Our growers' cooperative lends machines to small farms, where pickers still carry full crates out of the rows by hand.
We want a self-driving field carrier on two rubber tracks that follows the picker and takes the crate.

1. Volume: 50 a year.
2. Load: 100 kg in our harvest crate, which is 552 x 366 mm over the rim, 522 x 336 mm at the foot and 184 mm high. A ledge stands 5 mm proud from 24 mm above the foot. The crate must stay on the carrier on slopes and lift off without tools.
3. It weighs the load to within 1 kg, and logs soil moisture as it goes.
4. It travels at 0.9 m/s, turns on the spot fully laden, and works and parks on slopes of 15 degrees.
5. It is no more than 550 mm wide and 1,250 mm long, with the crate's rim no higher than 800 mm.
6. It weighs no more than 125 kg empty, and presses on the soil with no more than 25 kPa when laden.
7. One charge lasts five hours of picking.
8. If its front or rear touches a person, it stops before it pushes on. It also has an emergency stop worked by hand, holds still when power fails, and can be pushed away when dead.
9. It lives with rain, mud, stones and a garden hose.
10. A village workshop with hand tools must be able to reach the electrics and change a track.
11. People will steady it by hand, so give them something safe to hold.
12. Panel switches fit 22.3 mm holes to IEC 60947-5-1, like our spares.
13. The maker is a farm machinery firm with machining, fabrication, coating and printing of its own. Its regular suppliers cast, forge, mould, extrude, form plastics, wind springs, cut gears and build electronics.

**Design reasoning**

### What the rows and the slope ask

I size for the brief's limits: 125 kg of robot plus 100 kg of load, or 2,207 N.

- **Turn on the spot.** With 450 mm of belt on the ground and a friction of 0.7, the ground resists with 0.7 x 2,207 x 0.45 / 4 = 174 Nm. The tracks are 280 mm apart, so each pulls 621 N. At the belt's pitch radius of 85.9 mm that is 53 Nm, and rolling in soil (10% of the weight) brings it to 63 Nm.
- **15 degree climb.** 571 N of slope and 221 N of rolling take 34 Nm a side.
- **Soil.** Two belts 110 mm wide give 2,207 / (2 x 0.45 x 0.11) = 22 kPa.
- **Sliding sideways into a rut.** Each track takes 0.7 x 1,104 = 773 N at the ground.

### Fitting two drives above two tracks

Only 170 mm lie between the belts. A 750 W gearmotor with brake and encoder is 284 mm long.

| Choice | Option | Result |
|---|---|---|
| Drive | Motor in line with each sprocket | 284 mm doesn't fit in 85 mm a side |
| | Both motors on one axis across the body | 568 mm in a 440 mm frame |
| | **Motors across the body, one behind the other, with chains down to the sprockets** | Fits, with the axes 122 mm apart |
| Track support | Inner plate alone, hung from its flange | 773 N x 250 mm on a bend 550 mm long and 3 mm thick gives 234 MPa, which is yield |
| | **Inner plate, with a tube leg from the outer plate to the frame** | The leg's feet and the flange bolts, 112 mm apart, share the moment |
| Scale | One cell in the middle | 100 kg in one half of the crate, 130 mm off the middle, puts 128 Nm on it |
| | **Four cells** | Each carries mainly its share of the weight |
| Battery | Lead-acid, half discharged | 2,000 Wh at about 35 Wh/kg is 57 kg |
| | **Lithium iron phosphate** | 12 kg |

The motor gives 1.8 Nm. Through a 20:1 gearbox, a 13 to 26 tooth chain and 85% efficiency, that is 61 Nm at 100 rpm. The sprocket's nine teeth move the 60 mm pitch belt 540 mm a turn, so the speed is 0.9 m/s. A turn in soil needs 63 Nm, more than the continuous rating but less than the 90 Nm peak.

At 60 Nm the chain pulls 60 / 0.0527 = 1.14 kN. The chain wheel sits behind a 12 mm spacer, and overhangs the 25 mm shaft's inner bearing by 41 mm. At the peak pull of 1.7 kN that is 70 Nm, or 45 MPa in bending at the bearing. At 60 Nm the chain loads the inner 6005 bearing with 1.14 x 139 / 98 = 1.6 kN. With belt and ground I allow 2.4 kN against a rating of 11.2 kN, which is about 17,000 hours at full speed.

### Keeping the belt on in reverse

The idler slides 40 mm in slots in both track plates. A 27 N/mm spring, pressed 30 mm, loads it with 0.8 kN. In reverse the driving pull runs round the idler: 0.7 kN at the drives' rating pushes it with 1.4 kN, and 1.05 kN at their peak with 2.1 kN. The spring alone would give by more than 20 mm, so a tube inside it stops the recoil after 4 mm.

One M12 bolt sets the tension and also draws the idler back. The spring stays caged on the bolt, so a belt change releases no stored force.

### A deck that floats on its scale

The deck is an aluminium tray on four 75 kg bending beam cells and rubber mounts. It has 4 mm of free gap all round, and a stop 0.5 mm under each cell. Two spouts take rain out below the belly.

With the crate in place, the front cells load their 25 mm cross tube with about 310 N a side. 310 N x 162 mm is 50 Nm, or 41 MPa.

Two channels hold the crate's ends with 2 mm of play, and stay below its ledge. They are 200 mm long; at 300 mm the front one would cover two of the deck's screws.

### Touch, stop and roll away

A lidar under the front of the belly and two rear ultrasonic sensors slow the robot to 0.1 m/s within 0.5 m of an obstacle, or to 0.03 m/s down a slope. The front bar slides 8 mm on two rods, whose bushes are 151 mm apart so that a push at one end doesn't jam it. Its springs hold it out with 34 N. Two inductive switches trip within 1.5 mm. At the rear, a rubber safety edge does the same work.

Bar, edge and both stop buttons break one relay circuit, which cuts the drives and drops the brakes. Each spring brake gives 1 x 40 = 40 Nm at the sprocket, and parking on 15 degrees needs 25 Nm. Two pull knobs at the rear release the brakes for pushing.

### Fifty a year: stock, sheet and one forming plug

| Pieces | Material | Process | What it asks of the shape |
|---|---|---|---|
| Frame | S235 tube, 25 and 20 mm | sawn, welded, powder coated | square ends; welded-in bosses where bolts would crush the tube |
| Track plates, bed plate, motor brackets | S235, 3 to 4 mm | laser cut; folded, but for the outer track plates | flat blanks, open folds |
| Panels, rims, deck, tray, electronics box | 5052, 1.5 to 3 mm | punched or laser cut; folded, but for the belly tray | corners welded only where water must stay in or out |
| Nose | ASA, 3 mm | vacuum formed | 3 degrees of draft, round edges |
| Wheels, bearing housings | 6061 | turned | bearing seats bored from the faces |
| Axles, shafts, hubs | C45 | turned; axle and shaft seats ground | shoulders and clip grooves |
| Sprockets | wear steel 450 HB, 10 mm | laser cut | flat, bolted to a hub |
| Hoop, side rails | 304 tube, 16 x 2 mm | bent | one radius of 48 mm |
| Legs | S235 tube, 22 x 2 mm | bent, welded | one radius of 60 mm |
| Bumper bars | 6061 square bar | sawn, drilled | plain bar |
| Chain cases | PA12 | powder printed | one open side |

I buy the belts, chains, gearmotors, bearings, cells, sensors, battery and controller.

### Power and leads

A 25.6 V, 50 Ah pack holds 1,280 Wh. At an estimated mean of 200 W, five hours take 1,000 Wh. Both motors at their rating draw about 70 A, behind an 80 A fuse. Motor, encoder and supply leads run back along the left side, signal, brake and charge leads along the right, each side held by a hanger halfway. The nose has one plug.

### Building it and opening it

The frame is welded and coated first. The front bar's slide, the belly tray and the bed plate follow, then the track units, built on the bench and bolted up with five M10 bolts each. Belts, legs, drives and chains come next, then electronics, battery, cells, skin and deck.

For service, lift off the crate, pull four plugs and undo four screws. The deck comes away, and four more screws free the lid of the electronics box. To change a belt, take off the leg and draw the idler back with a spanner.

### Check against the brief

- **50 a year:** met with sheet, bar and tube work; the nose needs a forming plug.
- **100 kg, crate held:** met. The crate can still shift 23 mm sideways before the deck's edge stops it. That edge is 20 mm high, and with the load's middle 92 mm up and 168 mm in, the crate would tip over it only past 60 degrees.
- **Weighing to 1 kg, soil moisture:** to be tested. On 15 degrees the cells read 100 x (1 - cos 15) = 3.4 kg low, so the computer must correct for the tilt that the inertial unit reads.
- **0.9 m/s:** met.
- **Laden turn:** to be tested. At 63 Nm against 61 Nm continuous, the motors stand short turns only. The belts must pull 174 / 0.28 + 110 = 731 N a side, and a friction of 0.7 gives 773 N. With the tracks 256 mm apart they would need 790 N, and might slip. At a friction of 0.5 they need 124 / 0.28 + 110 = 553 N, and the soil gives 552 N, so they may slip there, and the test must include wet ground. If they do, the tracks must move further apart, for which the width limit leaves 57 mm.
- **15 degrees:** met for driving straight and for parking. A laden turn on the spot there would take 52 + 25 + 9 = 86 Nm on one track, which is nearly all of the peak and more than the soil can carry, so the controller allows only wide curves there; the growers have yet to say whether their rows leave room for them. The crate's middle lies 37 mm ahead of the tracks' middle. With the crate 100 mm further back, the laden centre of mass would lie 50 mm behind the tracks' middle, and the robot would tip backward at 22 degrees. As it is, it lies 50 - 100 x 100 / 225 = 6 mm behind, and I estimate that tipping starts at about 27 degrees. Sideways it starts at about 23: the tracks' outer edges lie 195 mm out, and the shifted crate takes 10 mm off that. An emergency stop while backing down the slope brakes with 0.32 x (931 - 571) / 931 = 0.12 g, which tips it as much as standing on about 22 degrees; to be tested.
- **Size:** met, at 493 mm wide, 1,116 mm long and 694 mm to the crate's rim.
- **Mass:** not shown yet. The design mass is 100 kg; my tally with the crate stands nearer 115 kg. The scanner and flaps named below must fit into the 10 kg left, and the finished carrier must be weighed.
- **Soil pressure:** met as a mean, but not at the tracks' ends. The mean is 22 kPa. With the crate 100 mm further back I would expect about 37 kPa under the tracks' rear ends; where it stands, they press with 22.3 x (1 + 6 x 6 / 450) = 24 kPa. That is close to the limit for an estimated centre of mass, and a crate shifted 23 mm sideways puts 7% more on one track, or 26 kPa. The crate's stops must move about 13 mm forward to centre the mass, and the laden carrier must be weighed at both ends of its tracks.
- **Five hours:** to be tested.
- **Stop on touch:** missed at full speed. From 0.1 m/s on level ground I expect it to stop in 6 mm, within the 6.5 mm that the bar has left, but so narrowly that the brakes' delay must be measured. From 0.9 m/s at about 0.32 g it needs 130 mm once the brakes grip, so safety there rests on the sensors. The lidar must become a safety-rated outdoor scanner that breaks the stop circuit if the robot nears someone too fast; it costs far more. Its place, its fields for each speed and a speed signal that it can trust have to be worked out. The rear edge gives 12 mm more after it switches, and a stop from 0.3 m/s in reverse would need 14 mm once the brakes grip, so the controller holds backing to 0.1 m/s, from which it stops in 6 mm. Down a 15 degree slope that is still too fast. In the 0.044 s before the brakes grip the robot gains about 0.05 m/s, and they then slow it at only 0.12 g, so from 0.1 m/s it needs 5.5 + 9.8 = 15 mm, more than bar or edge gives. There the controller holds it to 0.03 m/s near an obstacle and in reverse, from which it needs 2.5 + 2.9 = 5 mm; to be tested. That counts on the soil's drag before the brakes grip. On a hard slope without it, the sum is 3.2 + 5.6 = 9 mm, too much for the front bar, so quicker brakes or a longer stroke must be worked out. Neither bar feels a foot under it. Each needs a sprung flap at foot height that breaks the same circuit, the front one on thin arms so that the scanner sees out above it. Their hinges, springs and switches have to be worked out; clods may trip them, which has to be tested. The model that follows has neither the scanner nor the flaps yet, and no carrier may be lent out without them.
- **Emergency stop, holding without power:** holding is met, with 40 Nm against 25. One stop button is at the rear, and a second on the slope of the nose, within the picker's reach. Both rely on a single relay, so whether the stop reaches performance level c of ISO 13849-1 has to be worked out, and a second, monitored relay added if it doesn't.
- **Pushing when dead:** to be tested.
- **Rain, mud, hose:** to be tested.
- **Stones:** to be tested. The inner track plates clear firm ground by only 30 mm, and the skids under the chain cases by 34 mm.
- **Electrics with hand tools, 22.3 mm switches:** met.
- **Track change with hand tools:** to be tested. With the idler fully back, the outer plate still stands 9 mm ahead of it, and the belt must be levered past.
- **Handholds:** met. A pull of 300 N outward near one end of a side rail would bend a 14 x 2 mm tube to about 190 MPa, against a yield of 205 MPa. The tube is 16 x 2 mm, whose section modulus of 275 mm³ against 199 brings this to 138 MPa. At the front hoop, the same pull forward near one corner puts 300 N x 143 mm on the steel tab under its socket. At 28 x 6 mm the tab would see about 255 MPa, against a yield of 235 MPa, so it is 8 mm thick, for 255 x (6 / 8)² = 143 MPa.

design.py (build123d, millimetres) builds the pieces and their assembly, and ends with product, the parts list, where each made piece names the folder of its shop programs. Its other words: bodies: what moves as one, the first standing still; joins: how the copies of a body hold; joints: a tree, each at 0 in the pose drawn; stops: copies that meet at the end of a range; couples: gears, screws, belts and cables; rolls: how it runs on the floor; springs: their two ends; cables: drawn only; order: each copy with the way it comes from, and how far; show: about six seconds of the product at work; along: threaded on before the wire is fixed; carries: the load of its use; yearly: how many are made in a year; spec: the ratings, loads, sizes and flows of such a product; drives: what moves each axis; tools: tool points with their payload; tolerances: datums, sizes and fits that matter, by piece. Part 1 of 4:

FILE: design.py
"""Self-driving field carrier on two rubber tracks. x: to its left, y: to its rear, z: up."""

import math
from functools import cache

from build123d import *


SIDES = (1, -1)  # left, right
PITCHES = {3: 0.5, 4: 0.7, 5: 0.8, 6: 1, 8: 1.25, 10: 1.5, 12: 1.75}  # ISO 261, coarse
CLEAR = {3: 3.4, 4: 4.5, 5: 5.5, 6: 6.6, 8: 9, 10: 11, 12: 12.5}  # clearance holes
CLINCH = {4: (5.4, 7.9, 2), 5: (6.4, 8.7, 2), 6: (8.7, 11, 4)}  # self-clinching nuts: shank, body, height
RIVET_NUT, RIVET_HEAD, RIVET_NECK = {4: (6, 8), 5: (7, 9)}, 0.7, 3  # small countersunk rivet nuts: hole, length as set; the thread begins under the neck
WASHER = {6: (6.4, 12, 1.6), 8: (8.4, 16, 1.6), 10: (10.5, 20, 2)}  # ISO 7089
ACROSS_FLATS = {3: 5.5, 4: 7, 5: 8, 6: 10, 8: 13, 10: 16, 12: 18, 16: 22, 18: 24, 22: 28}
LEAD_IN, AXLE_HOLE = 0.5, 8.4  # a close clearance hole for M8
EDGE_BREAK = 0.3  # on cut edges that a hand can reach
NYLON_WASHER, WELD_GAP = (4.3, 9, 0.8), 0.2  # for M4; between the walls at a welded corner

# Body
FRAME_X, SEAM_Y, FRAME_REAR, TAIL_Y = 220, -370, 473, 490
SKIRT_Z, CREASE_Z, RIM_Z = 250, 503, 540
SKIN, SKIN_R, SEAM_GAP = 1.5, 2, 0.5
SIDE_X = FRAME_X + SKIN
LEAN, LEAN_TOP = 25, 526  # the side panel leans in above the crease
RETURN_Y, RETURN_W = (-240, 260), 24  # flange under the frame
RETURN_SCREWS = (-200, 10, 220)
RIB_Y, RIB_Z, RIB_H, RIB_TOP = (-314, 389), (290, 313), 2.5, 3.5
ROW_Z, SEAM_PITCH = 492, 57.5
ROW_Y = [-274 + 122.5 * k for k in range(6)]
NOSE_SCREW_Y, NOSE_SCREW_Z = -381, [285 + SEAM_PITCH * k for k in range(5)]
TAIL_SCREW_Y, TAIL_SCREW_Z = 463, [ROW_Z - SEAM_PITCH * k for k in range(5)]
TAIL_LAP_Y, TAIL_R = 454, 8.5
RIM_T, RIM_R, RIM_FOOT, RIM_LIP, RIM_REAR = 2, 4, 484, 523, 480
RIM_Y = (SEAM_Y + RIM_REAR) / 2
RIM_SCREWS, END_RIM_SCREWS = (-370, -130, 130, 370), (-150, 0, 150)

# Nose
NOSE_X, NOSE_WALL, NOSE_EDGE, NOSE_DRAFT, NOSE_Y = 223, 3, 10, 3, -559
NOSE_SIDE = [(SEAM_Y, 537, 0), (-465, 522, 100), (NOSE_Y, 482, 70), (NOSE_Y, 296, 55), (-460, 262, 250), (SEAM_Y, SKIRT_Z, 0)]  # y, z, radius
BAND_X, BAND, BAND_R = 147, 3, 6  # the raised middle band
LAMP_X, LAMP_Z, LAMP_D, LAMP_NECK, LAMP_STUD = 172, 403, 62, 48, 10
BEZEL_H, LENS_SEAT, LENS_H = 6, 4.5, 7
PLATE_W, PLATE_H, PLATE_T, PLATE_R, PLATE_Z, PLATE_SCREW_X = 190, 39, 3, 4, 356, 88
PLATE_BORDER, PLATE_SINK = 2, 1
ACCESS_D = 11.5  # for the driver, under the hoop

# Rails
RAIL_D, RAIL_WALL, RAIL_R, RAIL_Z = 16, 2, 48, 625
RAIL_Y, RAIL_KNEE, RAIL_SLOPE = (-338, 423), 532, 45
HOOP_X, HOOP_Y = 184, -403
SOCKET_D, SOCKET_H, SOCKET_FLOOR, SOCKET_BORE, SOCKET_Z = 22, 60, 6, RAIL_D + 0.2, 423
SOCKET_PLATE, SOCKET_T = 60, 3
SOCKET_SCREWS = [(y, z) for y in (-22, 22) for z in (7, 30, 53)]
RAIL_X = SIDE_X + SOCKET_T + SOCKET_D / 2
INSERT_H, SOCKET_PAD_T, SOCKET_PAD_EDGE = 14, 6, 10

# Bumpers. The lidar and the rear sonars slow the robot to 0.1 m/s within 0.5 m of an obstacle; from there it stops in 6 mm on level ground. Down a slope they slow it to 0.03 m/s.
BUMPER, BUMPER_L, BUMPER_Y, BUMPER_Z = 22, 430, -554, 282
BUMPER_ROD_X, BUMPER_ROD, BUMPER_SEAT, BUMPER_SCREW = 125, 12, 14, 7
BUMPER_TRAVEL, BUMPER_ROD_Z, BUMPER_ROD_L, BUMPER_BORE, ROD_PLAY = 8, 284, 265, 12.1, 0.05
CHANNEL_X, CHANNEL_Y, CHANNEL_Z, CHANNEL_T, CHANNEL_WINDOW = 210, -465, (270, 312), 4, ((85, 168), (-448, -388))
GUIDE_D, GUIDE_L, GUIDE_FLANGE, GUIDE_FLANGE_T = 14, 7, 20, 1  # ISO 3547 flanged bush
GUIDE_LUG_T, GUIDE_LUG_W, GUIDE_LUG_Z = 6, 26, (256, 295)
ROD_CLIP, ROD_GROOVE_W = (9, 18.5, 1.1), 1.15  # DIN 6799: groove, outside, thickness
ROD_CLIP_Y = CHANNEL_Y - GUIDE_FLANGE_T - BUMPER_TRAVEL
YOKE_Y, YOKE_L, YOKE_Z, YOKE_T = CHANNEL_Y - GUIDE_FLANGE_T + GUIDE_L, 280, (-11, 14), 10
BUMPER_SPRING = dict(wire=1.2, outer=16, active_coils=10, free_length=105, fitted_length=SEAM_Y - CHANNEL_T - YOKE_Y - YOKE_T)  # 17 N as fitted
SWITCH_X, SWITCH_Z, SWITCH_D, SWITCH_L, SWITCH_GAP = 96, 290, 12, 35, 1  # the yoke leaves their range within 1.5 mm, and they open the stop circuit
SWITCH_Y = YOKE_Y - SWITCH_GAP
TAIL_BUMPER_Y, TAIL_LUG_X, TAIL_LUG_W, TAIL_LUG_T, TAIL_LUG_HOLE, EDGE_H = TAIL_Y + 3, 100, 30, 8, 11, 25
NOSE_PLUG, ANTENNA_AT, ANTENNA, ANTENNA_SCREWS = (-42, -402), (40, -425), (16, 120), (-15, 15)

# Frame, of EN 10305-5 square tube
TUBE, POST, TUBE_WALL, TUBE_R, TRAY_T = 25, 20, 2, 3, 2
BASE_Z = SKIRT_Z + TRAY_T
BASE_TOP, WAIST_Z = BASE_Z + TUBE, ROW_Z - POST / 2
SILL_X, POST_X, WELL_X, BEAM_X = FRAME_X - TUBE / 2, FRAME_X - POST / 2, FRAME_X - POST, 95
CELL_Y = (RAIL_Y[0] + SOCKET_SCREWS[-1][0], 365)  # the front cells' posts also take screws of the rails' sockets
CROSS_Y = (-327.5, -230, CELL_Y[1], FRAME_REAR - TUBE / 2)
END_POST_Y = (SEAM_Y + POST / 2, FRAME_REAR - POST / 2)
TRAY_SCREWS = (-150, -50, 50, 150)
TAB_T, TAB_W, TAB_Z = 4, 22, (275, 524)
HOOP_TAB_T, HOOP_TAB_W = 8, 28
BUNG_D, BUNG_HOLE, WELD_CHAMFER, VENT = 16, 16.2, 1.5, 5  # bosses and sleeves welded through the tubes, so that bolts don't crush them
DRAIN_D, DRAINS = 10, [(x, y) for x in (-150, 0, 150) for y in (-275, 60, 320)]

# Weighing deck
DECK_T, DECK_GAP, DECK_HOLE, BEARER_X, BEARER_Y = 3, 4, 12, 120, (-336, 433)
DECK_R, UPSTAND = 4, 20
SPOUT_D, SPOUT_WALL, SPOUT_END, SPOUTS = 28, 1.5, SKIRT_Z - 5, [(s * 90, 415) for s in SIDES]
CRATE_STOP, CRATE_STOP_WALL, CRATE_STOP_L, CRATE_PLAY = 20, 2, 200, 2  # the front stop lies between two of the deck's screws
DECK_X, DECK_Y = WELL_X - RIM_T - DECK_GAP, (SEAM_Y + POST + RIM_T + DECK_GAP, FRAME_REAR - POST - RIM_T - DECK_GAP)
DECK_Z = WAIST_Z + TUBE + DECK_T
BOBBIN_D, BOBBIN_H, BOBBIN_THREAD = 25, 20, 8
CELL_X, CELL_W, CELL_H, CELL_SCREWS, CELL_LEAD_X = (10, 133), 25, 22, (20, 38), 50
PAD_L, PAD_T, STOP_X, STOP_GAP = 96, 8, 100, 0.5
CELL_Z = WAIST_Z - BOBBIN_H - CELL_H
CELL_TUBE_Z = CELL_Z - PAD_T - TUBE

# Tracks
TRACK_X, BELT_W, BELT_PITCH, BELT_LINKS, TEETH = 140, 110, 60, 24, 9
WHEEL_R, BELT_T, LUG_H = 80, 12, 16
AXLE_Z, WHEEL_Y = WHEEL_R + BELT_T + LUG_H, (BELT_LINKS - TEETH) * BELT_PITCH / 4
MOUNT_Y = (-195, -125, 125, WHEEL_Y, 305)  # a track unit's bolts to the frame; one stands over the sprocket, beside the chain
CORD_R = TEETH * BELT_PITCH / math.tau
BELT_HOLE, HORN_X, HORN_H = (16, 28), (10, 19), 12
TRACK_PLATE, INNER_X, OUTER_X, OUTER_H = 3, 80, 184, 128
SPAN = OUTER_X - INNER_X
INNER_OUTLINE = [(-262, 165), (-262, 70), (-215, 38), (145, 38), (170, 30), (280, 30), (335, 85), (335, SKIRT_Z), (-215, SKIRT_Z), (-215, 205)]
INNER_WINDOWS, INNER_WINDOW, INNER_FLANGE_X = [(y, 200) for y in (-150, -50, 50)], (76, 40), 112
NOTCH_Y, NOTCH_Z = (-132, -62), 104  # for the spanner on the tension bolt's lock nut
SPANNER_WINDOW = ((48, 71), (118, 162))  # for a ratchet ring spanner on its head
ROLLER_D, ROLLER_W, ROLLER_Y, IDLER_W = 60, 80, [-98 + 68 * k for k in range(4)], 66
ROLLER_Z = AXLE_Z - WHEEL_R + ROLLER_D / 2
GROOVE_W, ROLLER_NECK, IDLER_NECK, WHEEL_BORE, WHEEL_RELIEF, WHEEL_PRESS = 42, 32, 52, 24, 30, 0.02  # the bearings' seats are N7
IDLER_HOLE, IDLER_HOLE_R, IDLER_HOLES = 25, 52, 8
WHEEL_BEARING, SHAFT_BEARING, SEAL = (15, 35, 11), (25, 47, 12), (30, 40, 7)  # sealed 6202-2RS C3 and 6005-2RS, DIN 3760: bore, outside, width
AXLE_COLLAR, AXLE_LEAD, SEAT_OVER, END_THREAD = 19, 14.8, 0.01, 17
WHEEL_FIT, SHAFT_FIT = (-0.033, -0.008), (0.002, 0.011)  # ISO 286 limits of 35 N7 and 25 k5, the seats of the bearing rings that turn
CLIP_GROOVE, CLIP_T = (14.3, 1.1), 1  # DIN 471 for a 15 mm shaft
SPACER_D, SPACERS = 16, [(-35, 156), (82, 156)]
SPROCKET_T, SPROCKET_TIP, TOOTH_W, SPROCKET_PCD, SPROCKET_BOLTS = 10, 96, (22, 12), 68, 6
HUB_X, HUB_D, HUB_FLANGE, HUB_FLANGE_T = (116, 162), 42, 86, 10
HOUSING_D, HOUSING_FLANGE, HOUSING_FLANGE_T, HOUSING_L, HOUSING_LIP, HOUSING_PCD = 56, 82, 10, 22, 37, 69
SHAFT_X, HOUSING_PRESS = (39, OUTER_X + TRACK_PLATE - 0.5), 0.012
SHAFT_COLLAR_X = INNER_X - TRACK_PLATE + SHAFT_BEARING[2]
KEY_W, KEY_H, KEY_SINK, KEYWAY_R = 8, 7, 4, 15.8  # DIN 6885 for a 25 mm shaft
HUB_KEY, WHEEL_KEY_L = (139, 40), 25  # middle and length; two keys face each other in the chain wheel
END_WASHER = (31, 3)

# Tensioners
TENSION = (-15, 25)
FORK_T, FORK_H, FORK_GAP, FORK_TIP, FORK_DEPTH = 4, 30, 1, 18, 88
FORK_X = (INNER_X + FORK_GAP, OUTER_X - FORK_GAP)
FORK_BACK = -WHEEL_Y + FORK_DEPTH + FORK_T
BRIDGE_T, BRIDGE_X = 12, (FORK_X[0] + 2 * FORK_T + 1 - TRACK_X, FORK_X[1] - 2 * FORK_T - 1 - TRACK_X)
BUSH_D, BUSH_FLANGE, BUSH_FLANGE_T, SLOT_PLAY = 16, 26, 3, 0.3
BUSH_NECK = FORK_GAP + TRACK_PLATE + SLOT_PLAY
STRIP_T, STRIP_Y, STRIP_TOP, STRIP_BOLTS = 8, (-250, -135), 156, [(y, 144) for y in (-235, -180, -150)]
TENSION_BOLT_L, ANCHOR, ANCHOR_Y, TENSION_GAP = 200, 20, 39, 1  # the track is taut when the bolt's head stands off the anchor by this gap
TENSION_HEAD_Y = ANCHOR_Y + ANCHOR / 2 + TENSION_GAP
SEAT_D, SEAT_T, SEAT_PILOT, SEAT_PILOT_L = 46, 4, 31, 6
TRACK_SPRING = dict(wire=6, outer=44, active_coils=9, free_length=122, fitted_length=92)  # 27 N/mm, 0.8 kN as fitted
SPRING_Y = ANCHOR_Y - ANCHOR / 2 - SEAT_T - TRACK_SPRING["fitted_length"]
STOP_TUBE, RECOIL = (16, 1.5), 4  # the idler gives no further, so the track can't jump the sprocket in reverse
STOP_TUBE_L = TRACK_SPRING["fitted_length"] - 2 * SEAT_PILOT_L - RECOIL

# Legs
LEG_D, LEG_WALL, LEG_R, LEG_Y, LEG_Z = 22, 2, 60, (-320, 340), 110
LEG_PLATE_T, LEG_PLATE_Z, LEG_PLATE_R = 3, 68, 75
LEG_BOLTS, BOSS_D, BOSS_H = [(y, 84) for y in (-265, -98, -48, 120, 170)], 18, 12
LEG_PLATE_X = OUTER_X + TRACK_PLATE + BOSS_H
LEG_X = LEG_PLATE_X + LEG_PLATE_T + LEG_D / 2
FOOT_T, FOOT_X, FOOT_Y, FOOT_BOLTS = 4, (190, 230), (-17, 70), (27, 55)
FOOT_BOLT_Y = [y + way * b for y, way in zip(LEG_Y, (1, -1)) for b in FOOT_BOLTS]

# Drives: ISO 606 08B-1 chain
CHAIN_PITCH, CHAIN_ROLLER, CHAIN_LINKS, BIG_TEETH, SMALL_TEETH, CHAIN_X, CHAIN_TOOTH = 12.7, 8.5, 60, 26, 13, 42, 7.2
BIG_R, SMALL_R = (CHAIN_PITCH / 2 / math.sin(math.pi / n) for n in (BIG_TEETH, SMALL_TEETH))
CHAIN_CENTRES, CHAIN_LEAN = 255.8, 360 / BIG_TEETH
MOTOR_Y = {s: WHEEL_Y - s * CHAIN_CENTRES * math.sin(math.radians(CHAIN_LEAN)) for s in SIDES}
MOTOR_Z = AXLE_Z + CHAIN_CENTRES * math.cos(math.radians(CHAIN_LEAN))
WHEEL_SPACER = 12  # between the chain wheel and the inner bearing
CHAIN_WHEEL_X, CHAIN_WHEEL_LAND, PINION_L = (CHAIN_X - CHAIN_TOOTH / 2, INNER_X - TRACK_PLATE - WHEEL_SPACER), (31, 1), 28  # only the land touches the spacer
GEARBOX_X, GEARBOX, GEARBOX_PILOT, GEARBOX_PCD, GEARBOX_SHAFT, GEARBOX_RATIO = 22, 90, 60, 100, 20, 20
GEARBOX_NOSE, GEARBOX_END, MOTOR_END, BRAKE_END, ENCODER_END, MOTOR_SHAFT = 50, -88, -196, -218, -234, 14
LEVER_SEAT, LEVER_T, LEVER_PLAY, LEVER_R, RELEASE_TRAVEL = 76, 4, 0.2, 58, 24  # the brake's hand release turns one degree for each mm of its wire
LEVER_X, LEVER_Z = GEARBOX_X + MOTOR_END - LEVER_PLAY - LEVER_T / 2, MOTOR_Z - LEVER_R
MOTOR_PLUGS, MOTOR_PLUG_H = dict(power=-150, brake=-209, encoder=-226), 50
GEARBOX_SCREWS = [(a * GEARBOX_PCD / 2**1.5, b * GEARBOX_PCD / 2**1.5) for a in SIDES for b in SIDES]
BRACKET_T, BRACKET_W, BRACKET_FOOT, BRACKET_TOP, BRACKET_SLOT = 4, 104, -80, 52, 6
GUSSET_T, GUSSET_H, GUSSET_TOE, GUSSET_HOLE = 3, 115, 10, 40
BRACKET_SCREWS = [(x, y) for x in (0, -66) for y in (-36, 36)]
CASE_R, CASE_TOP, CASE_WALL, CASE_X, CASE_FLANGE, CASE_FLANGE_T = 65, 87, 3, 26, 4, 5
CASE_SCREWS = [(s * y, z) for s in SIDES for y, z in ((74, -20), (92, 107))]
CASE_NECK_Y, CASE_NECK_W, CASE_NECK_H, WEEP = (-CASE_TOP, 21), 31, 12, 5  # the neck stands above the tray, so that water there stays out
SKID_T, SKID_R, SKID_W, SKID_Z, SKID_SOLE, SKID_RISES = 3, 6, 53, 37, 78, (74, 64)  # its ends rise at 45 degrees
GASKET_T, GASKET_SQUEEZE = 2, 0.3
CHAIN_SLOT_X, CHAIN_SLOT_R, CHAIN_WAYS = (30, 55), 8, ((-8, 18), (64, 90))  # a way through the bed plate for each strand; the bridge between them carries the chain's pull

# Bed plate, battery and electronics
BED_T, BED_X, BED_Y, BED_WIDE_Y, BED_TAB = 4, 190, (-340, 345), -135, (60, 26)
BED_TAIL_X, BED_TAIL_Y, BED_NOTCH_W, BED_NOTCH_Y = 110, 85, 30, -290  # the notches clear the bumper's rods
BED_TOP = BASE_TOP + BED_T
BED_WINDOWS = [(0, -227, 140, 160), (0, -13, 130, 160)]  # x, y, width, length
BATTERY, BATTERY_Y, POSTS, CHARGE_PORT = (300, 185, 160), -13.5, dict(minus=(60, -56), plus=(60, 54)), (-110, 54)
BATTERY_TOP, POST_H, FUSE_H, FUSE_X, LUG_T, LUG_L, LUG_TURNS = BED_TOP + BATTERY[2], 4, 14, 32, 3, 30, (0, 45)
CHARGE_FUSE, CHARGE_FUSE_SCREW = (20, 30, 20), -24
STRAP_T, STRAP_R, STRAP_W, STRAP_FOOT, STRAP_SCREW = 4, 5, 30, 27, 15
FOAM_T, FOAM_L, FOAM_SQUEEZE = 6, 160, 2
STRAP_H = BATTERY[2] + FOAM_T - FOAM_SQUEEZE
STRAP_SCREWS = [BATTERY_Y + s * (BATTERY[1] / 2 + STRAP_SCREW) for s in SIDES]
BOX_T, BOX_X, BOX_Y, BOX_Z, BOX_TOP = 2, 190, (-345, -135), BED_TOP + BOBBIN_H, 384
LID_Z, LID_LIP, LID_CLEAR, LID_EAVES, LID_SEAL_W = BOX_TOP + FOAM_T - FOAM_SQUEEZE, 9, 3, (10, 6), 8  # the eaves shed what drips past the deck
PILLARS, PILLAR_STUD, PILLAR_THREAD = [(s * x, y) for s in SIDES for x, y in ((176, -225), (35, -296))], 6, 12
BOX_FLOOR = BOX_Z + BOX_T
BOX_MOUNTS = [(s * 176, y) for s in SIDES for y in (-290, -160)]
ENTRY_W, ENTRY_PITCH, ENTRY_COLUMNS, ENTRY_X, ENTRY_Z, FRONT_ENTRY_X = 32, 14, (-8, 8), 168, 347, -28
ENTRY_WAYS = {  # row by row, the cables that each plate grips; 0 is a blind insert
    "power": [(7, 0), (4, 7), (6, 6), (9, 9)],
    "signal": [(4, 4)] * 4,
    "front": [(4, 0), (4, 4), (4, 4), (5, 5), (4, 3)],
    "hanger": [(10, 10)] * 4,
}
HANGER_Y, HANGER_Z, HANGER_EDGE, HANGER_EYE = 125, 447, 9, (139, 464)
UNITS = {  # middle, size, and the screws from the middle
    "controller": ((80, -220), (140, 140, 30), [(a * 63, b * 63) for a in SIDES for b in SIDES]),
    "contactor": ((80, -317), (40, 40, 50), [(-27, 0), (27, 0)]),
    "computer": ((-112, -308), (86, 58, 35), [(-49, 0), (49, 0)]),
    "inertial": ((0, -315), (26, 30, 14), [(-19, 0), (19, 0)]),
}
UNIT_SCREWS = [(at[0] + x, at[1] + y) for at, _, screws in UNITS.values() for x, y in screws]
EAR_T = 3
BOARD, BOARD_T, BOARD_AT, STANDOFF = (160, 120), 1.6, (-83, -208), 10
BOARD_HOLES = [(x, y) for x in (-75, 0, 75) for y in (-55, 55)]
BOARD_TOP = BOX_Z + STANDOFF + BOARD_T
PLUGS = {  # the board's sockets, from its middle
    "right brake": (-42, 44), "left brake": (-42, 30), "rear panel": (-24, 44), "soil sensor": (-24, 30), "rear left sonar": (-7, 44), "rear right sonar": (-7, 30),
    "rear left cell": (9, 44), "rear right cell": (9, 30), "front left cell": (28, 44), "front right cell": (28, 30),
    "right sonar": (18, -50), "right switch": (36, -50), "left switch": (57, -50), "left sonar": (72, -38), "lamps": (41, -38),
    "computer": (-40, -50), "inertial": (-20, -50), "supply": (68, 40), "contactor": (68, 22), "controller": (68, -8),
}

# Sensors and rear panel
LIDAR, LIDAR_Y, LIDAR_SCREW_X, LIDAR_SCREW_Y = (50, 70), -344, 20, -12  # ahead of the tracks and legs
SOIL_Y, SOIL_D, SOIL_H, SOIL_NECK = 412, 50, 45, 16
SONAR_X, SONAR_Y, SONAR_Z, SONAR_D, SONAR_T, SONAR_W = 130, -355, 228, 18, 2, 28
SONAR_SCREWS, SONAR_LEAD_X, GROMMET = (146, 164), 76, (7, 10, 14)
PANEL_HOLE, PANEL_NECK = 22.3, 22  # IEC 60947-5-1
STOP_AT, START_AT, ISOLATOR_AT, CHARGE_AT, FUSE_AT, EDGE_LEAD_AT = (140, 430), (-140, 430), (150, 365), (-150, 365), (185, 420), (0, 300)
REAR_SONARS, RELEASES = [(s * 70, 312) for s in SIDES], [(s * LEVER_X, LEVER_Z) for s in SIDES]
SMALL_NECK, SMALL_BARREL, KNOB_ROD = 12, 32, 6  # of the fuse holder and the release knobs

# Crate
CRATE, CRATE_Y, CRATE_WALL, CRATE_R, CRATE_RIM = (336, 522, 184), -37, 3, 10, 15
CRATE_BAND, CRATE_DIP, CRATE_MESH_Z, MESH_PITCH, MESH_HOLE = 31, (160, 8), (30, 144), 19, 15
END_MESH, SIDE_MESH = [(-98, 4), (98, 4)], [(-144, 7), (0, 7), (144, 7)]  # middle, and width in pitches
END_RIBS, SIDE_RIBS = (-140, -55, 55, 140), (-248, -218, -144, -72, 0, 72, 144, 218, 248)
CRATE_GUSSETS, CRATE_BOSS, CRATE_BOSS_H, CRATE_BOSS_AT = (60, 30), 11, 4, (152, 233)  # gussets on the ends and on the sides

UP = (Align.CENTER, Align.CENTER, Align.MIN)
DOWN = (Align.CENTER, Align.CENTER, Align.MAX)
X, Y, Z = Vector(1, 0, 0), Vector(0, 1, 0), Vector(0, 0, 1)


def holes(d, depth, way, points):
    """Round holes in the part being built, from each point along way."""
    with Locations(*[Plane(p, z_dir=way) for p in points]):
        Cylinder(d / 2, depth, align=UP, mode=Mode.SUBTRACT)


def bosses(d, height, way, points):
    with Locations(*[Plane(p, z_dir=way) for p in points]):
        Cylinder(d / 2, height, align=UP)


def block(x, y, z, mode=Mode.ADD):
    """A box between two values on each axis."""
    with Locations((sum(x) / 2, sum(y) / 2, sum(z) / 2)):
        Box(abs(x[1] - x[0]), abs(y[1] - y[0]), abs(z[1] - z[0]), mode=mode)


def patch(u, v, radius=0, mode=Mode.ADD):
    """A rectangle between two values on each axis of the sketch being drawn."""
    with Locations((sum(u) / 2, sum(v) / 2)):
        size = abs(u[1] - u[0]), abs(v[1] - v[0])
        RectangleRounded(*size, radius, mode=mode) if radius else Rectangle(*size, mode=mode)


def circles(d, points, mode=Mode.SUBTRACT):
    with Locations(*points):
        Circle(d / 2, mode=mode)


def ring_of(pcd, count, start=0):
    return [(pcd / 2 * math.cos(a), pcd / 2 * math.sin(a)) for a in (math.radians(start) + math.tau * k / count for k in range(count))]


def profile(*points):
    """Half a section through the z axis, as (radius, z)."""
    return Plane.XZ * Face(Wire.make_polygon([(r, z, 0) for r, z in points]))


def bent(plane, t, r, *path):
    """The section of a bent sheet with one face along path. The metal lies to the left of it, or to the right if t is negative."""
    path = [Vector(*p) for p in path]
    ways = [(b - a).normalized() for a, b in zip(path, path[1:])]
    lefts = [Z.cross(w) for w in (ways[0], *ways, ways[-1])]
    other = [p + (m + n) * (t / (1 + m.dot(n))) for p, m, n in zip(path, lefts, lefts[1:])]
    with BuildSketch(plane) as section:
        add(Face(Wire.make_polygon(path + other[::-1])))
        for p, q, a, b in zip(path[1:], other[1:], ways, ways[1:]):
            for corner, radius in zip((q, p) if a.cross(b).Z * t > 0 else (p, q), (r, r + abs(t))):
                fillet(section.vertices().sort_by_distance(corner)[0], radius)
    return section.sketch


def pan(half, ends, floor, top, t, r):
    """A sheet with four walls folded up, which meet edge to edge to be welded. The sizes are outside ones."""
    (front, rear), corner, edge = ends, r + t + 0.5, t + WELD_GAP
    with BuildPart() as folded:
        sides = bent(Plane.XZ.offset(-(front + rear) / 2), t, r, (-half, top), (-half, floor), (half, floor), (half, top))
        extrude(sides, amount=(rear - front) / 2 - corner, both=True)
        extrude(bent(Plane.YZ, t, r, (front, top), (front, floor), (rear, floor), (rear, top)), amount=half - corner, both=True)
        for s, y in zip(SIDES, ends):
            block((s * half, s * (half - t)), (front + edge, rear - edge), (floor + corner, top))
            block((edge - half, half - edge), (y, y + s * t), (floor + corner, top))
    return folded.part


def square_tube(size):
    with BuildSketch() as section:
        RectangleRounded(size, size, TUBE_R)
        RectangleRounded(size - 2 * TUBE_WALL, size - 2 * TUBE_WALL, TUBE_R - TUBE_WALL, mode=Mode.SUBTRACT)
    return section.sketch


def bent_tube(d, wall, radius, corners):
    with BuildPart() as tube:
        with BuildLine() as path:
            FilletPolyline(*corners, radius=radius)
        with BuildSketch(Plane(corners[0], z_dir=Vector(corners[1]) - Vector(corners[0]))):
            Circle(d / 2)
            Circle(d / 2 - wall, mode=Mode.SUBTRACT)
        sweep(path=path.wire())
    return tube.part


def end_threads(length, m=8):
    """A blind tapped hole in each end of the shaft being built."""
    core, drilled = (m - PITCHES[m]) / 2, END_THREAD + 3 * PITCHES[m]
    for end, way in ((0, 1), (length, -1)):
        steps = [(0, 0), (m / 2, 0), (m / 2, END_THREAD), (core, END_THREAD), (core, drilled), (0, drilled + core * math.tan(math.radians(20)))]
        revolve(profile(*[(r, end + way * z) for r, z in steps]), Axis.Z, mode=Mode.SUBTRACT)


def sleeve(bore, outside, length, edge=0):
    with BuildPart() as ring:
        Cylinder(outside / 2, length, align=UP)
        if edge:
            chamfer(ring.edges().filter_by(GeomType.CIRCLE), edge)
        holes(bore, length, Z, [(0, 0, 0)])
    return ring.part


# ---------------------------------------------------------------- Body

def nose_outline(grow, past):
    """The nose from the side, grown all round and drawn on past the seam."""
    ends = [Vector(*a[:2]) + (Vector(*a[:2]) - Vector(*b[:2])).normalized() * (past + 20) for a, b in (NOSE_SIDE[:2], NOSE_SIDE[:-3:-1])]
    with BuildSketch(Plane.YZ) as side:
        Polygon(ends[0], *[p[:2] for p in NOSE_SIDE[1:-1]], ends[1], align=None)
        for y, z, radius in NOSE_SIDE[1:-1]:
            fillet(side.vertices().sort_by_distance((y, z))[0], radius)
        if grow:
            offset(amount=grow, kind=Kind.INTERSECTION)
    return side.sketch


def nose_half_width(y, inset=0):
    return NOSE_X - inset + (y - SEAM_Y) * math.tan(math.radians(NOSE_DRAFT))


def nose_form(inset, past=0):
    """The solid under the nose's skin: inset 0 is its outside, inset NOSE_WALL its inside."""
    def flanks(part, beyond):
        return [e for e in part.edges() if abs(e.center().X) > beyond - 0.01 and e.center().Y < SEAM_Y]

    foot = BAND_X + BAND - inset * math.tan(math.pi / 8)
    with BuildPart() as band:
        extrude(nose_outline(BAND - inset, past), amount=foot, both=True)
        chamfer(flanks(band, foot), 2 * BAND)
        fillet([e for e in flanks(band, foot - 2 * BAND) if abs(e.center().X) < foot - 1.9 * BAND], BAND_R - inset)
    with BuildPart() as form:
        extrude(nose_outline(-inset, past), amount=NOSE_X + 5, both=True)
        with BuildSketch():
            half = [(nose_half_width(y, inset), y) for y in (NOSE_Y - 20, SEAM_Y + past + 40)]
            Polygon(*half, *[(-x, y) for x, y in half[::-1]], align=None)
        extrude(amount=RAIL_Z, mode=Mode.INTERSECT)
        fillet(flanks(form, WELL_X), NOSE_EDGE - inset)
        add(band.part)
        split(bisect_by=Plane((0, SEAM_Y + past, 0), z_dir=-Y))
    return form.part


def nose_normal(side):
    return Vector(side * math.cos(math.radians(NOSE_DRAFT)), -math.sin(math.radians(NOSE_DRAFT)), 0)


def nose_screws(side):
    return [Vector(side * nose_half_width(NOSE_SCREW_Y), NOSE_SCREW_Y, z) for z in NOSE_SCREW_Z]


SLOPE_TOP, SLOPE_FOOT = (Vector(0, y, z) for y, z, _ in NOSE_SIDE[1:3])
NOSE_STOP = SLOPE_TOP + (SLOPE_FOOT - SLOPE_TOP) * (1 / 3)  # the front stop button's place, on the inside of the raised band
NOSE_STOP_WAY = (SLOPE_FOOT - SLOPE_TOP).cross(X).normalized()
NOSE_HOLES = [  # diameter, depth, way, mouths
    (PANEL_HOLE, 8, -NOSE_STOP_WAY, [NOSE_STOP + NOSE_STOP_WAY * (BAND + 1)]),
    *[(CLEAR[4], 8, -nose_normal(s), [p + nose_normal(s) for p in nose_screws(s)]) for s in SIDES],
    (LAMP_STUD + 0.5, 8, Y, [(s * LAMP_X, NOSE_Y - 1, LAMP_Z) for s in SIDES]),
    (CLEAR[3], 8, Y, [(s * PLATE_SCREW_X, NOSE_Y - BAND - 1, PLATE_Z) for s in SIDES]),
    (BUMPER_ROD + 3, 80, Y, [(s * BUMPER_ROD_X, BUMPER_Y, BUMPER_ROD_Z) for s in SIDES]),
    (SOCKET_D + 1, 20, -Z, [(s * HOOP_X, HOOP_Y, RIM_Z) for s in SIDES]),
    (ACCESS_D, 16, Z, [(s * HOOP_X, HOOP_Y, SKIRT_Z) for s in SIDES]),
]


def make_nose_cap():
    with BuildPart() as nose:
        add(nose_form(0, -SEAM_GAP))
        add(nose_form(NOSE_WALL, 1), mode=Mode.SUBTRACT)
        for hole in NOSE_HOLES:
            holes(*hole)
    return nose.part


SOCKET_HOLES = [(y + dy, SOCKET_Z + z) for y in RAIL_Y for dy, z in SOCKET_SCREWS]
FRONT_POSTS = [(s, y) for y in (END_POST_Y[0], CELL_Y[0]) for s in SIDES]
POST_SCREWS = [z for y, z in SOCKET_HOLES if y == END_POST_Y[0]]


def side_panel(side, ribs=True):
    lean_x = SIDE_X - (LEAN_TOP - CREASE_Z) * math.tan(math.radians(LEAN))
    path = [(SIDE_X - RETURN_W, SKIRT_Z - SKIN), (SIDE_X, SKIRT_Z - SKIN), (SIDE_X, CREASE_Z), (lean_x, LEAN_TOP)]
    with BuildPart() as panel:
        extrude(bent(Plane.XZ.offset(-FRAME_REAR), SKIN, SKIN_R, *path), amount=FRAME_REAR - SEAM_Y - SEAM_GAP, dir=-Y)
        for y in ((SEAM_Y, RETURN_Y[0]), (RETURN_Y[1], FRAME_REAR)):
            block((0, RAIL_X), y, (0, SKIRT_Z + SKIN_R + 1), Mode.SUBTRACT)
        screws = [(y, ROW_Z) for y in ROW_Y] + [(TAIL_SCREW_Y, z) for z in TAIL_SCREW_Z] + SOCKET_HOLES
        holes(CLEAR[4], SKIN, X, [(FRAME_X, y, z) for y, z in screws])
        holes(CLEAR[4], SKIN, -Z, [(SILL_X, y, SKIRT_Z) for y in RETURN_SCREWS])
        for face, mode in ((SIDE_X, Mode.ADD), (FRAME_X, Mode.SUBTRACT)) if ribs else ():
            for z in RIB_Z:
                for rise in (0, RIB_H):
                    with BuildSketch(Plane.YZ.offset(face + rise)):
                        with Locations((sum(RIB_Y) / 2, z)):
                            SlotCenterToCenter(RIB_Y[1] - RIB_Y[0] - RIB_TOP, RIB_TOP + 2 * (RIB_H - rise))
                loft(ruled=True, mode=mode)
        if side < 0:
            mirror(about=Plane.YZ, mode=Mode.REPLACE)
    return panel.part


def make_left_panel():
    return side_panel(1)


def make_right_panel():
    return side_panel(-1)


def make_rear_cap():
    path = [(SIDE_X, TAIL_LAP_Y), (SIDE_X, TAIL_Y - SKIN), (-SIDE_X, TAIL_Y - SKIN), (-SIDE_X, TAIL_LAP_Y)]
    with BuildPart() as cap:
        extrude(bent(Plane.XY.offset(SKIRT_Z), -SKIN, TAIL_R, *path), amount=RIM_Z - SKIRT_Z, dir=Z)
        for s in SIDES:
            holes(CLEAR[4], SKIN, X * s, [(s * SIDE_X, TAIL_SCREW_Y, z) for z in TAIL_SCREW_Z])
        for d, points in ((PANEL_HOLE, [STOP_AT, START_AT, ISOLATOR_AT, CHARGE_AT]), (CLEAR[SMALL_NECK], [FUSE_AT, *RELEASES]), (SONAR_D + 0.5, REAR_SONARS), (GROMMET[1], [EDGE_LEAD_AT])):
            holes(d, SKIN, -Y, [(x, TAIL_Y, z) for x, z in points])
        with BuildSketch(Plane.XZ.offset(-TAIL_Y)):  # slots for the bumper's lugs
            with Locations(*[(s * TAIL_LUG_X, BASE_TOP + TAIL_LUG_T / 2) for s in SIDES]):
                RectangleRounded(TAIL_LUG_W + 4, TAIL_LUG_T + 4, 2)
        extrude(amount=SKIN, mode=Mode.SUBTRACT)
        holes(CLEAR[3], SKIN, -Y, [(s * PLATE_SCREW_X, TAIL_Y, PLATE_Z) for s in SIDES])
    return cap.part


def make_side_rim():
    path = [(WELL_X, RIM_FOOT), (WELL_X, RIM_Z - RIM_T), (SIDE_X - RIM_T, RIM_Z - RIM_T), (SIDE_X - RIM_T, RIM_LIP)]
    with BuildPart() as rim:
        extrude(bent(Plane.XZ, RIM_T, RIM_R, *path), amount=RIM_REAR - RIM_Y - SEAM_GAP, both=True)
        for s in SIDES:  # clears the end rails
            block((0, POST_X), (s * (FRAME_REAR - POST - RIM_Y - 1), s * FRAME_REAR), (0, WAIST_Z + POST + 1), Mode.SUBTRACT)
        holes(CLEAR[4], RIM_T, -X, [(WELL_X, y, ROW_Z) for y in RIM_SCREWS])
    return rim.part


def end_rim(wall_y, edge_y):
    way = math.copysign(1, edge_y - wall_y)
    with BuildPart() as rim:
        section = bent(Plane.YZ, way * RIM_T, RIM_R, (wall_y, RIM_FOOT), (wall_y, RIM_Z - RIM_T), (edge_y, RIM_Z - RIM_T))
        extrude(section, amount=WELL_X - RIM_T - SEAM_GAP, both=True)
        holes(CLEAR[4], RIM_T, Y * -way, [(x, wall_y, ROW_Z) for x in END_RIM_SCREWS])
    return rim.part


def make_front_rim():
    return end_rim(SEAM_Y + POST, SEAM_Y + SEAM_GAP)


def make_rear_rim():
    edge = TAIL_Y - SKIN - SEAM_GAP
    with BuildPart() as rim:
        add(end_rim(FRAME_REAR - POST, edge))
        with BuildSketch(Plane.XY.offset(RIM_Z)):  # ears that close the corners
            patch((-SIDE_X + TAIL_R - 4, SIDE_X - TAIL_R + 4), (RIM_REAR, edge), 3.5)
        extrude(amount=-RIM_T)
    return rim.part


def make_number_plate():
    with BuildPart() as plate:
        with BuildSketch():
            RectangleRounded(PLATE_W, PLATE_H, PLATE_R)
        extrude(amount=PLATE_T)
        with BuildSketch(Plane.XY.offset(PLATE_T)):
            RectangleRounded(PLATE_W - 2 * PLATE_BORDER, PLATE_H - 2 * PLATE_BORDER, PLATE_R)
        extrude(amount=-PLATE_SINK, mode=Mode.SUBTRACT)
        holes(CLEAR[3], PLATE_T, Z, [(s * PLATE_SCREW_X, 0, 0) for s in SIDES])
    return plate.part


HOOP_FOOT, RAIL_FOOT = WAIST_Z + SOCKET_FLOOR, SOCKET_Z + SOCKET_FLOOR
RAIL_RUN = (RAIL_Z - RAIL_KNEE) / math.tan(math.radians(RAIL_SLOPE))
HOOP_PATH = [(HOOP_X, 0, HOOP_FOOT), (HOOP_X, 0, RAIL_Z), (-HOOP_X, 0, RAIL_Z), (-HOOP_X, 0, HOOP_FOOT)]
RAIL_PATH = [(0, RAIL_Y[0], RAIL_FOOT), (0, RAIL_Y[0], RAIL_KNEE), (0, RAIL_Y[0] + RAIL_RUN, RAIL_Z),
             (0, RAIL_Y[1] - RAIL_RUN, RAIL_Z), (0, RAIL_Y[1], RAIL_KNEE), (0, RAIL_Y[1], RAIL_FOOT)]


def make_hoop():
    return bent_tube(RAIL_D, RAIL_WALL, RAIL_R, HOOP_PATH)


def make_side_rail():
    return bent_tube(RAIL_D, RAIL_WALL, RAIL_R, RAIL_PATH)


def make_rail_socket():
    r, bore, hole = SOCKET_D / 2, SOCKET_BORE / 2, CLEAR[6] / 2
    with BuildPart() as socket:
        revolve(profile((hole, 0), (r, 0), (r, SOCKET_H), (bore + LEAD_IN, SOCKET_H), (bore, SOCKET_H - LEAD_IN), (bore, SOCKET_FLOOR), (hole, SOCKET_FLOOR)), Axis.Z)
    return socket.part


def make_socket_plate():
    with BuildPart() as plate:
        with BuildSketch(Plane.YZ):
            patch((-SOCKET_PLATE / 2, SOCKET_PLATE / 2), (0, SOCKET_H), 2)
            circles(CLEAR[4], SOCKET_SCREWS)
        extrude(amount=SOCKET_T)
    return plate.part


# ---------------------------------------------------------------- Bumpers

def make_bumper():
    with BuildPart() as bar:  # y = 0 is the face toward the body
        block((-BUMPER_L / 2, BUMPER_L / 2), (-BUMPER, 0), (-BUMPER / 2, BUMPER / 2))
        for x in (-BUMPER_ROD_X, BUMPER_ROD_X):  # seats of the rods, and their set screws
            holes(BUMPER_BORE, BUMPER_SEAT, -Y, [(x, 0, BUMPER_ROD_Z - BUMPER_Z)])
            holes(5, BUMPER / 2, Z, [(x, -BUMPER_SCREW, -BUMPER / 2)])
    return bar.part


BUMPER_ROD_Y = BUMPER_Y - BUMPER_SEAT
ROD_GROOVE = (ROD_CLIP_Y - BUMPER_ROD_Y - ROD_GROOVE_W, ROD_CLIP_Y - BUMPER_ROD_Y)
GUIDE_LUG_Y = CROSS_Y[0] + TUBE / 2


def make_bumper_rod():
    r, groove, (start, end), c = (BUMPER_ROD - ROD_PLAY) / 2, ROD_CLIP[0] / 2, ROD_GROOVE, LEAD_IN
    with BuildPart() as rod:  # the clip in its groove ends the travel
        revolve(profile((0, 0), (r - c, 0), (r, c), (r, start), (groove, start), (groove, end), (r, end), (r, BUMPER_ROD_L - c), (r - c, BUMPER_ROD_L), (0, BUMPER_ROD_L)), Axis.Z)
    return rod.part


def make_bumper_yoke():
    with BuildPart() as yoke:
        block((-YOKE_L / 2, YOKE_L / 2), (0, YOKE_T), YOKE_Z)
        holes(BUMPER_ROD, YOKE_T, Y, [(s * BUMPER_ROD_X, 0, 0) for s in SIDES])
        holes(5, -YOKE_Z[0], Z, [(s * BUMPER_ROD_X, YOKE_T / 2, YOKE_Z[0]) for s in SIDES])
    return yoke.part


CHANNEL_SCREWS = [(NOSE_PLUG[0] + 16, NOSE_PLUG[1]), *[(ANTENNA_AT[0] + x, ANTENNA_AT[1]) for x in ANTENNA_SCREWS]]


def make_bumper_channel():
    low, top = CHANNEL_Z
    with BuildPart() as channel:
        extrude(bent(Plane.YZ, -CHANNEL_T, CHANNEL_T, (CHANNEL_Y, low), (CHANNEL_Y, top), (SEAM_Y, top), (SEAM_Y, low)), amount=CHANNEL_X, both=True)
        holes(GUIDE_D, CHANNEL_T, Y, [(s * BUMPER_ROD_X, CHANNEL_Y, BUMPER_ROD_Z) for s in SIDES])
        holes(BUMPER_ROD + 1, CHANNEL_T, -Y, [(s * BUMPER_ROD_X, SEAM_Y, BUMPER_ROD_Z) for s in SIDES])
        holes(SWITCH_D, CHANNEL_T, Y, [(s * SWITCH_X, CHANNEL_Y, SWITCH_Z) for s in SIDES])
        with BuildSketch(Plane.XY.offset(top)):
            circles(ACCESS_D, [(s * HOOP_X, HOOP_Y) for s in SIDES], Mode.ADD)
            circles(4, CHANNEL_SCREWS, Mode.ADD)
            for s in SIDES:
                patch([s * x for x in CHANNEL_WINDOW[0]], CHANNEL_WINDOW[1], 10)
        extrude(amount=-CHANNEL_T, mode=Mode.SUBTRACT)
    return channel.part


def make_guide_lug():
    with BuildPart() as lug:  # holds a rod's tail 150 mm behind its front bush, so that the bar doesn't cock
        with BuildSketch(Plane.XZ):
            patch((-GUIDE_LUG_W / 2, GUIDE_LUG_W / 2), GUIDE_LUG_Z, 4)
            circles(GUIDE_D, [(0, BUMPER_ROD_Z)])
        extrude(amount=-GUIDE_LUG_T)
    return lug.part


def coil_spring(wire, outer, fitted_length, **_):
    return sleeve(outer - 2 * wire, outer, fitted_length)


def make_bumper_spring():
    return coil_spring(**BUMPER_SPRING)


TAIL_SCREWS = [(s * TAIL_LUG_X, TAIL_BUMPER_Y + BUMPER / 2) for s in SIDES]


def make_tail_lug():
    with BuildPart() as lug:  # the origin is its hole, which is wide enough for the scatter of welding
        with BuildSketch():
            patch((-TAIL_LUG_W / 2, TAIL_LUG_W / 2), (FRAME_REAR - TUBE + TUBE_R - TAIL_SCREWS[0][1], BUMPER / 2 + 3), 5)
            circles(TAIL_LUG_HOLE, [(0, 0)])
        extrude(amount=TAIL_LUG_T)
    return lug.part


def make_tail_bumper():
    with BuildPart() as bar:
        Box(BUMPER_L, BUMPER, BUMPER, align=DOWN)
        holes(8, BUMPER, -Z, [(x, 0, 0) for x, _ in TAIL_SCREWS])
    return bar.part


# ---------------------------------------------------------------- Frame: each tube lies along z from 0

FRAME_L, POST_L = FRAME_REAR - SEAM_Y, WAIST_Z - BASE_TOP
CROSS_L, BEAM_L, BEAM_Y = 2 * (FRAME_X - TUBE), CROSS_Y[2] - CROSS_Y[1] - TUBE, CROSS_Y[1] + TUBE / 2


def rivet_holes(way, points, m=4):
    """Countersunk holes through one wall of the tube being built."""
    r = RIVET_NUT[m][0] / 2
    holes(2 * r, TUBE_WALL, way, points)
    with Locations(*[Plane(p, z_dir=way) for p in points]):
        Cone(r + RIVET_HEAD, r, RIVET_HEAD, align=UP, mode=Mode.SUBTRACT)


def make_sill():
    with BuildPart() as tube:  # +y is its underside
        extrude(square_tube(TUBE), amount=FRAME_L)
        holes(BUNG_HOLE, TUBE, -Y, [(0, TUBE / 2, y - SEAM_Y) for y in FOOT_BOLT_Y])
        rivet_holes(-Y, [(0, TUBE / 2, y - SEAM_Y) for y in RETURN_SCREWS])
        for s in SIDES:  # so that it serves on either side
            rivet_holes(X * -s, [(s * TUBE / 2, BASE_Z + TUBE / 2 - TAIL_SCREW_Z[-1], TAIL_SCREW_Y - SEAM_Y)])
    return tube.part


def make_cross_tube():
    with BuildPart() as tube:
        extrude(square_tube(TUBE), amount=CROSS_L)
        rivet_holes(-X, [(TUBE / 2, 0, CROSS_L / 2 + x) for x in TRAY_SCREWS])
    return tube.part


def make_track_beam():
    with BuildPart() as tube:
        extrude(square_tube(TUBE), amount=BEAM_L)
        holes(BUNG_HOLE, TUBE, -Y, [(0, TUBE / 2, y - BEAM_Y) for y in MOUNT_Y])
        holes(VENT, TUBE_WALL, -X, [(TUBE / 2, 0, BEAM_L / 2)])
    return tube.part


def make_sill_boss():
    return sleeve(8, BUNG_D, TUBE, WELD_CHAMFER)


def make_beam_sleeve():
    return sleeve(CLEAR[10], BUNG_D, TUBE, WELD_CHAMFER)


def corner_post(screws):
    with BuildPart() as tube:
        extrude(square_tube(POST), amount=POST_L)
        rivet_holes(-X, [(POST / 2, 0, z - BASE_TOP) for z in screws])
    return tube.part


def make_front_post():
    return corner_post(POST_SCREWS)


def make_middle_post():
    with BuildPart() as tube:
        extrude(square_tube(POST), amount=POST_L)
        holes(VENT, TUBE_WALL, -X, [(POST / 2, 0, POST)])
    return tube.part


def make_rear_post():
    return corner_post(TAIL_SCREW_Z[1:-1])


def make_rear_socket_pad():
    screws = [(RAIL_Y[1] + y, SOCKET_Z + z) for y, z in SOCKET_SCREWS]
    with BuildPart() as pad:  # lies in the corner of the rear post and the waist rail, and takes the screws of a rail's socket
        with BuildSketch(Plane.YZ):
            patch((screws[0][0] - SOCKET_PAD_EDGE, END_POST_Y[1] - POST / 2), (screws[0][1] - SOCKET_PAD_EDGE, WAIST_Z), 3)
            circles(4, screws)
        extrude(amount=SOCKET_PAD_T / 2, both=True)
    return pad.part


def entry_length(name):
    return len(ENTRY_WAYS[name]) * ENTRY_PITCH + 2


def entry_rows(name):
    count = len(ENTRY_WAYS[name])
    return [(k - (count - 1) / 2) * ENTRY_PITCH for k in range(count)]


def make_cable_hanger():
    x, z = HANGER_EYE
    with BuildPart() as hanger:  # carries the loom halfway along the body
        with BuildSketch(Plane.XZ):
            patch((ENTRY_X - ENTRY_W / 2 - HANGER_EDGE, FRAME_X - TUBE_R), (HANGER_Z - entry_length("hanger") / 2 - HANGER_EDGE, WAIST_Z), 3)
            patch((x - GROMMET[1], ENTRY_X), (z - GROMMET[1], z + GROMMET[1]), 3)
            circles(GROMMET[1], [HANGER_EYE])
            with Locations((ENTRY_X, HANGER_Z)):
                RectangleRounded(ENTRY_W + 0.2, entry_length("hanger") + 0.2, 3, mode=Mode.SUBTRACT)
        extrude(amount=BOX_T / 2, both=True)
    return hanger.part


def make_waist_rail():
    with BuildPart() as tube:
        extrude(square_tube(POST), amount=FRAME_L)
        rivet_holes(-X, [(POST / 2, 0, y - SEAM_Y) for y in (*ROW_Y, TAIL_SCREW_Y)])
        rivet_holes(X, [(-POST / 2, 0, RIM_Y + y - SEAM_Y) for y in RIM_SCREWS])
    return tube.part


def make_end_rail():
    with BuildPart() as tube:
        extrude(square_tube(POST), amount=2 * WELL_X)
        rivet_holes(-Y, [(0, POST / 2, WELL_X + x) for x in END_RIM_SCREWS])
    return tube.part


def make_cell_tube():
    with BuildPart() as tube:
        extrude(square_tube(TUBE), amount=2 * WELL_X)
        rivet_holes(X, [(-TUBE / 2, 0, WELL_X + s * STOP_X) for s in SIDES], 5)
    return tube.part


def make_cell_pad():
    with BuildPart() as pad:
        with BuildSketch():
            RectangleRounded(PAD_L, TUBE - 2 * TUBE_R, 2)
            circles(6, [(s * x, 0) for s in SIDES for x in CELL_SCREWS])
        extrude(amount=PAD_T)
    return pad.part


def make_nose_tab():
    with BuildPart() as tab:  # y = 0 runs through its screws
        with BuildSketch(Plane.YZ):
            patch((-TAB_W / 2, SEAM_Y - NOSE_SCREW_Y - 0.4), TAB_Z, 2)
            circles(4, [(0, z) for z in NOSE_SCREW_Z])
        extrude(amount=TAB_T / 2, both=True)
    return tab.part

def make_hoop_tab():
    with BuildPart() as tab:
        with BuildSketch():
            patch((-HOOP_TAB_W / 2, HOOP_TAB_W / 2), (-HOOP_TAB_W / 2, SEAM_Y + POST - TUBE_R - HOOP_Y), 4)
            circles(CLEAR[6], [(0, 0)])
        extrude(amount=HOOP_TAB_T)
    return tab.part


MOUNTS = [(s * BEAM_X, y) for s in SIDES for y in MOUNT_Y]
TRAY_HOLES = [(x, y) for y in CROSS_Y for x in TRAY_SCREWS]
SONAR_NUTS = [(s * x, SONAR_Y) for s in SIDES for x in SONAR_SCREWS]
GROMMETS = [(s * SONAR_LEAD_X, SONAR_Y) for s in SIDES]


def make_belly_tray():
    with BuildPart() as tray:
        with BuildSketch():
            patch((-FRAME_X + SKIN_R, FRAME_X - SKIN_R), (SEAM_Y + SEAM_GAP, TAIL_Y - SKIN - 1), TAIL_R)
            circles(CLEAR[4], TRAY_HOLES + [(s * SILL_X, y) for s in SIDES for y in RETURN_SCREWS])
            circles(CLEAR[8], [(s * SILL_X, y) for s in SIDES for y in FOOT_BOLT_Y])
            circles(CLEAR[10], MOUNTS)
            circles(CLINCH[4][0], SONAR_NUTS)
            circles(GROMMET[1], GROMMETS + [(0, LIDAR_Y + LIDAR_SCREW_Y)])
            circles(CLEAR[3], [(s * LIDAR_SCREW_X, LIDAR_Y + LIDAR_SCREW_Y) for s in SIDES])
            circles(SOIL_NECK + 0.5, [(0, SOIL_Y)])
            circles(DRAIN_D, DRAINS)
            circles(SPOUT_D + 2 * DECK_GAP, SPOUTS)
            for s in SIDES:  # for the chain cases' necks
                with Locations((s * (CASE_X + CASE_NECK_W / 2), WHEEL_Y + s * sum(CASE_NECK_Y) / 2)):
                    RectangleRounded(CASE_NECK_W + 2, CASE_NECK_Y[1] - CASE_NECK_Y[0] + 2, 1.5, mode=Mode.SUBTRACT)
        extrude(amount=TRAY_T)
    return tray.part


BRACKET_HOLES = [(s * x, MOTOR_Y[s] + y) for s in SIDES for x, y in BRACKET_SCREWS]
BED_NUTS = BRACKET_HOLES + [(0, y) for y in STRAP_SCREWS]


def make_bed_plate():
    stop, radius = BATTERY[0] / 2 + 1, BED_T + 1
    edge = stop - radius - 2
    with BuildPart() as bed:
        with BuildSketch():
            patch((-BED_X, BED_X), (BED_Y[0], BED_WIDE_Y), 10)
            patch((-edge, edge), (BED_Y[0], BED_TAIL_Y), 10)
            patch((-BED_TAIL_X, BED_TAIL_X), BED_Y, 10)
        extrude(amount=BED_T)
        stops = bent(Plane.XZ.offset(-BATTERY_Y), -BED_T, radius, (-stop, BED_TAB[1]), (-stop, BED_T), (stop, BED_T), (stop, BED_TAB[1]))
        extrude(stops, amount=BED_TAB[0] / 2, both=True)
        with BuildSketch():
            circles(CLEAR[10], MOUNTS, Mode.ADD)
            circles(CLEAR[6], BOX_MOUNTS, Mode.ADD)
            circles(CLINCH[6][0], BED_NUTS, Mode.ADD)
            for x, y, width, length in BED_WINDOWS:
                patch((x - width / 2, x + width / 2), (y - length / 2, y + length / 2), 12)
            for s in SIDES:
                for ends in CHAIN_WAYS:
                    patch([s * x for x in CHAIN_SLOT_X], [WHEEL_Y - s * y for y in ends], CHAIN_SLOT_R)
                patch([s * BUMPER_ROD_X + way * BED_NOTCH_W / 2 for way in SIDES], (SEAM_Y, BED_NOTCH_Y), 4)
        extrude(amount=BED_T, mode=Mode.SUBTRACT)
    return bed.part


def make_deck():
    with BuildPart() as deck:  # a tray that sends rain and wash water down its two spouts
        add(pan(DECK_X, DECK_Y, 0, DECK_T + UPSTAND, DECK_T, DECK_R))
        holes(DECK_HOLE, DECK_T, Z, [(s * BEARER_X, y, 0) for s in SIDES for y in CELL_Y])
        holes(SPOUT_D - 2 * SPOUT_WALL, DECK_T, Z, [(x, y, 0) for x, y in SPOUTS])
    return deck.part


SPOUT_L = DECK_Z - DECK_T - SPOUT_END


def make_deck_spout():
    with BuildPart() as spout:
        Cylinder(SPOUT_D / 2, SPOUT_L, align=UP)
        holes(SPOUT_D - 2 * SPOUT_WALL, SPOUT_L, Z, [(0, 0, 0)])
        chamfer(spout.edges().group_by(Axis.Z)[0], EDGE_BREAK)  # the outlet under the belly
    return spout.part


def make_crate_stop():
    half, wall = CRATE_STOP / 2, CRATE_STOP_WALL
    with BuildPart() as stop:  # its back faces the crate, and its open side is a grip to lift the deck by
        with BuildSketch(Plane.YZ):
            patch((-half, half), (0, CRATE_STOP))
            patch((wall - half, half - wall), (wall, CRATE_STOP), mode=Mode.SUBTRACT)
        extrude(amount=CRATE_STOP_L / 2, both=True)
    return stop.part


def make_deck_bearer():
    with BuildPart() as tube:  # the screws' heads pass the upper wall and clamp the lower one
        extrude(square_tube(TUBE), amount=BEARER_Y[1] - BEARER_Y[0])
        for d, way in ((CLEAR[6], -1), (DECK_HOLE, 1)):
            holes(d, TUBE_WALL, Y * way, [(0, -way * TUBE / 2, y - BEARER_Y[0]) for y in CELL_Y])
    return tube.part
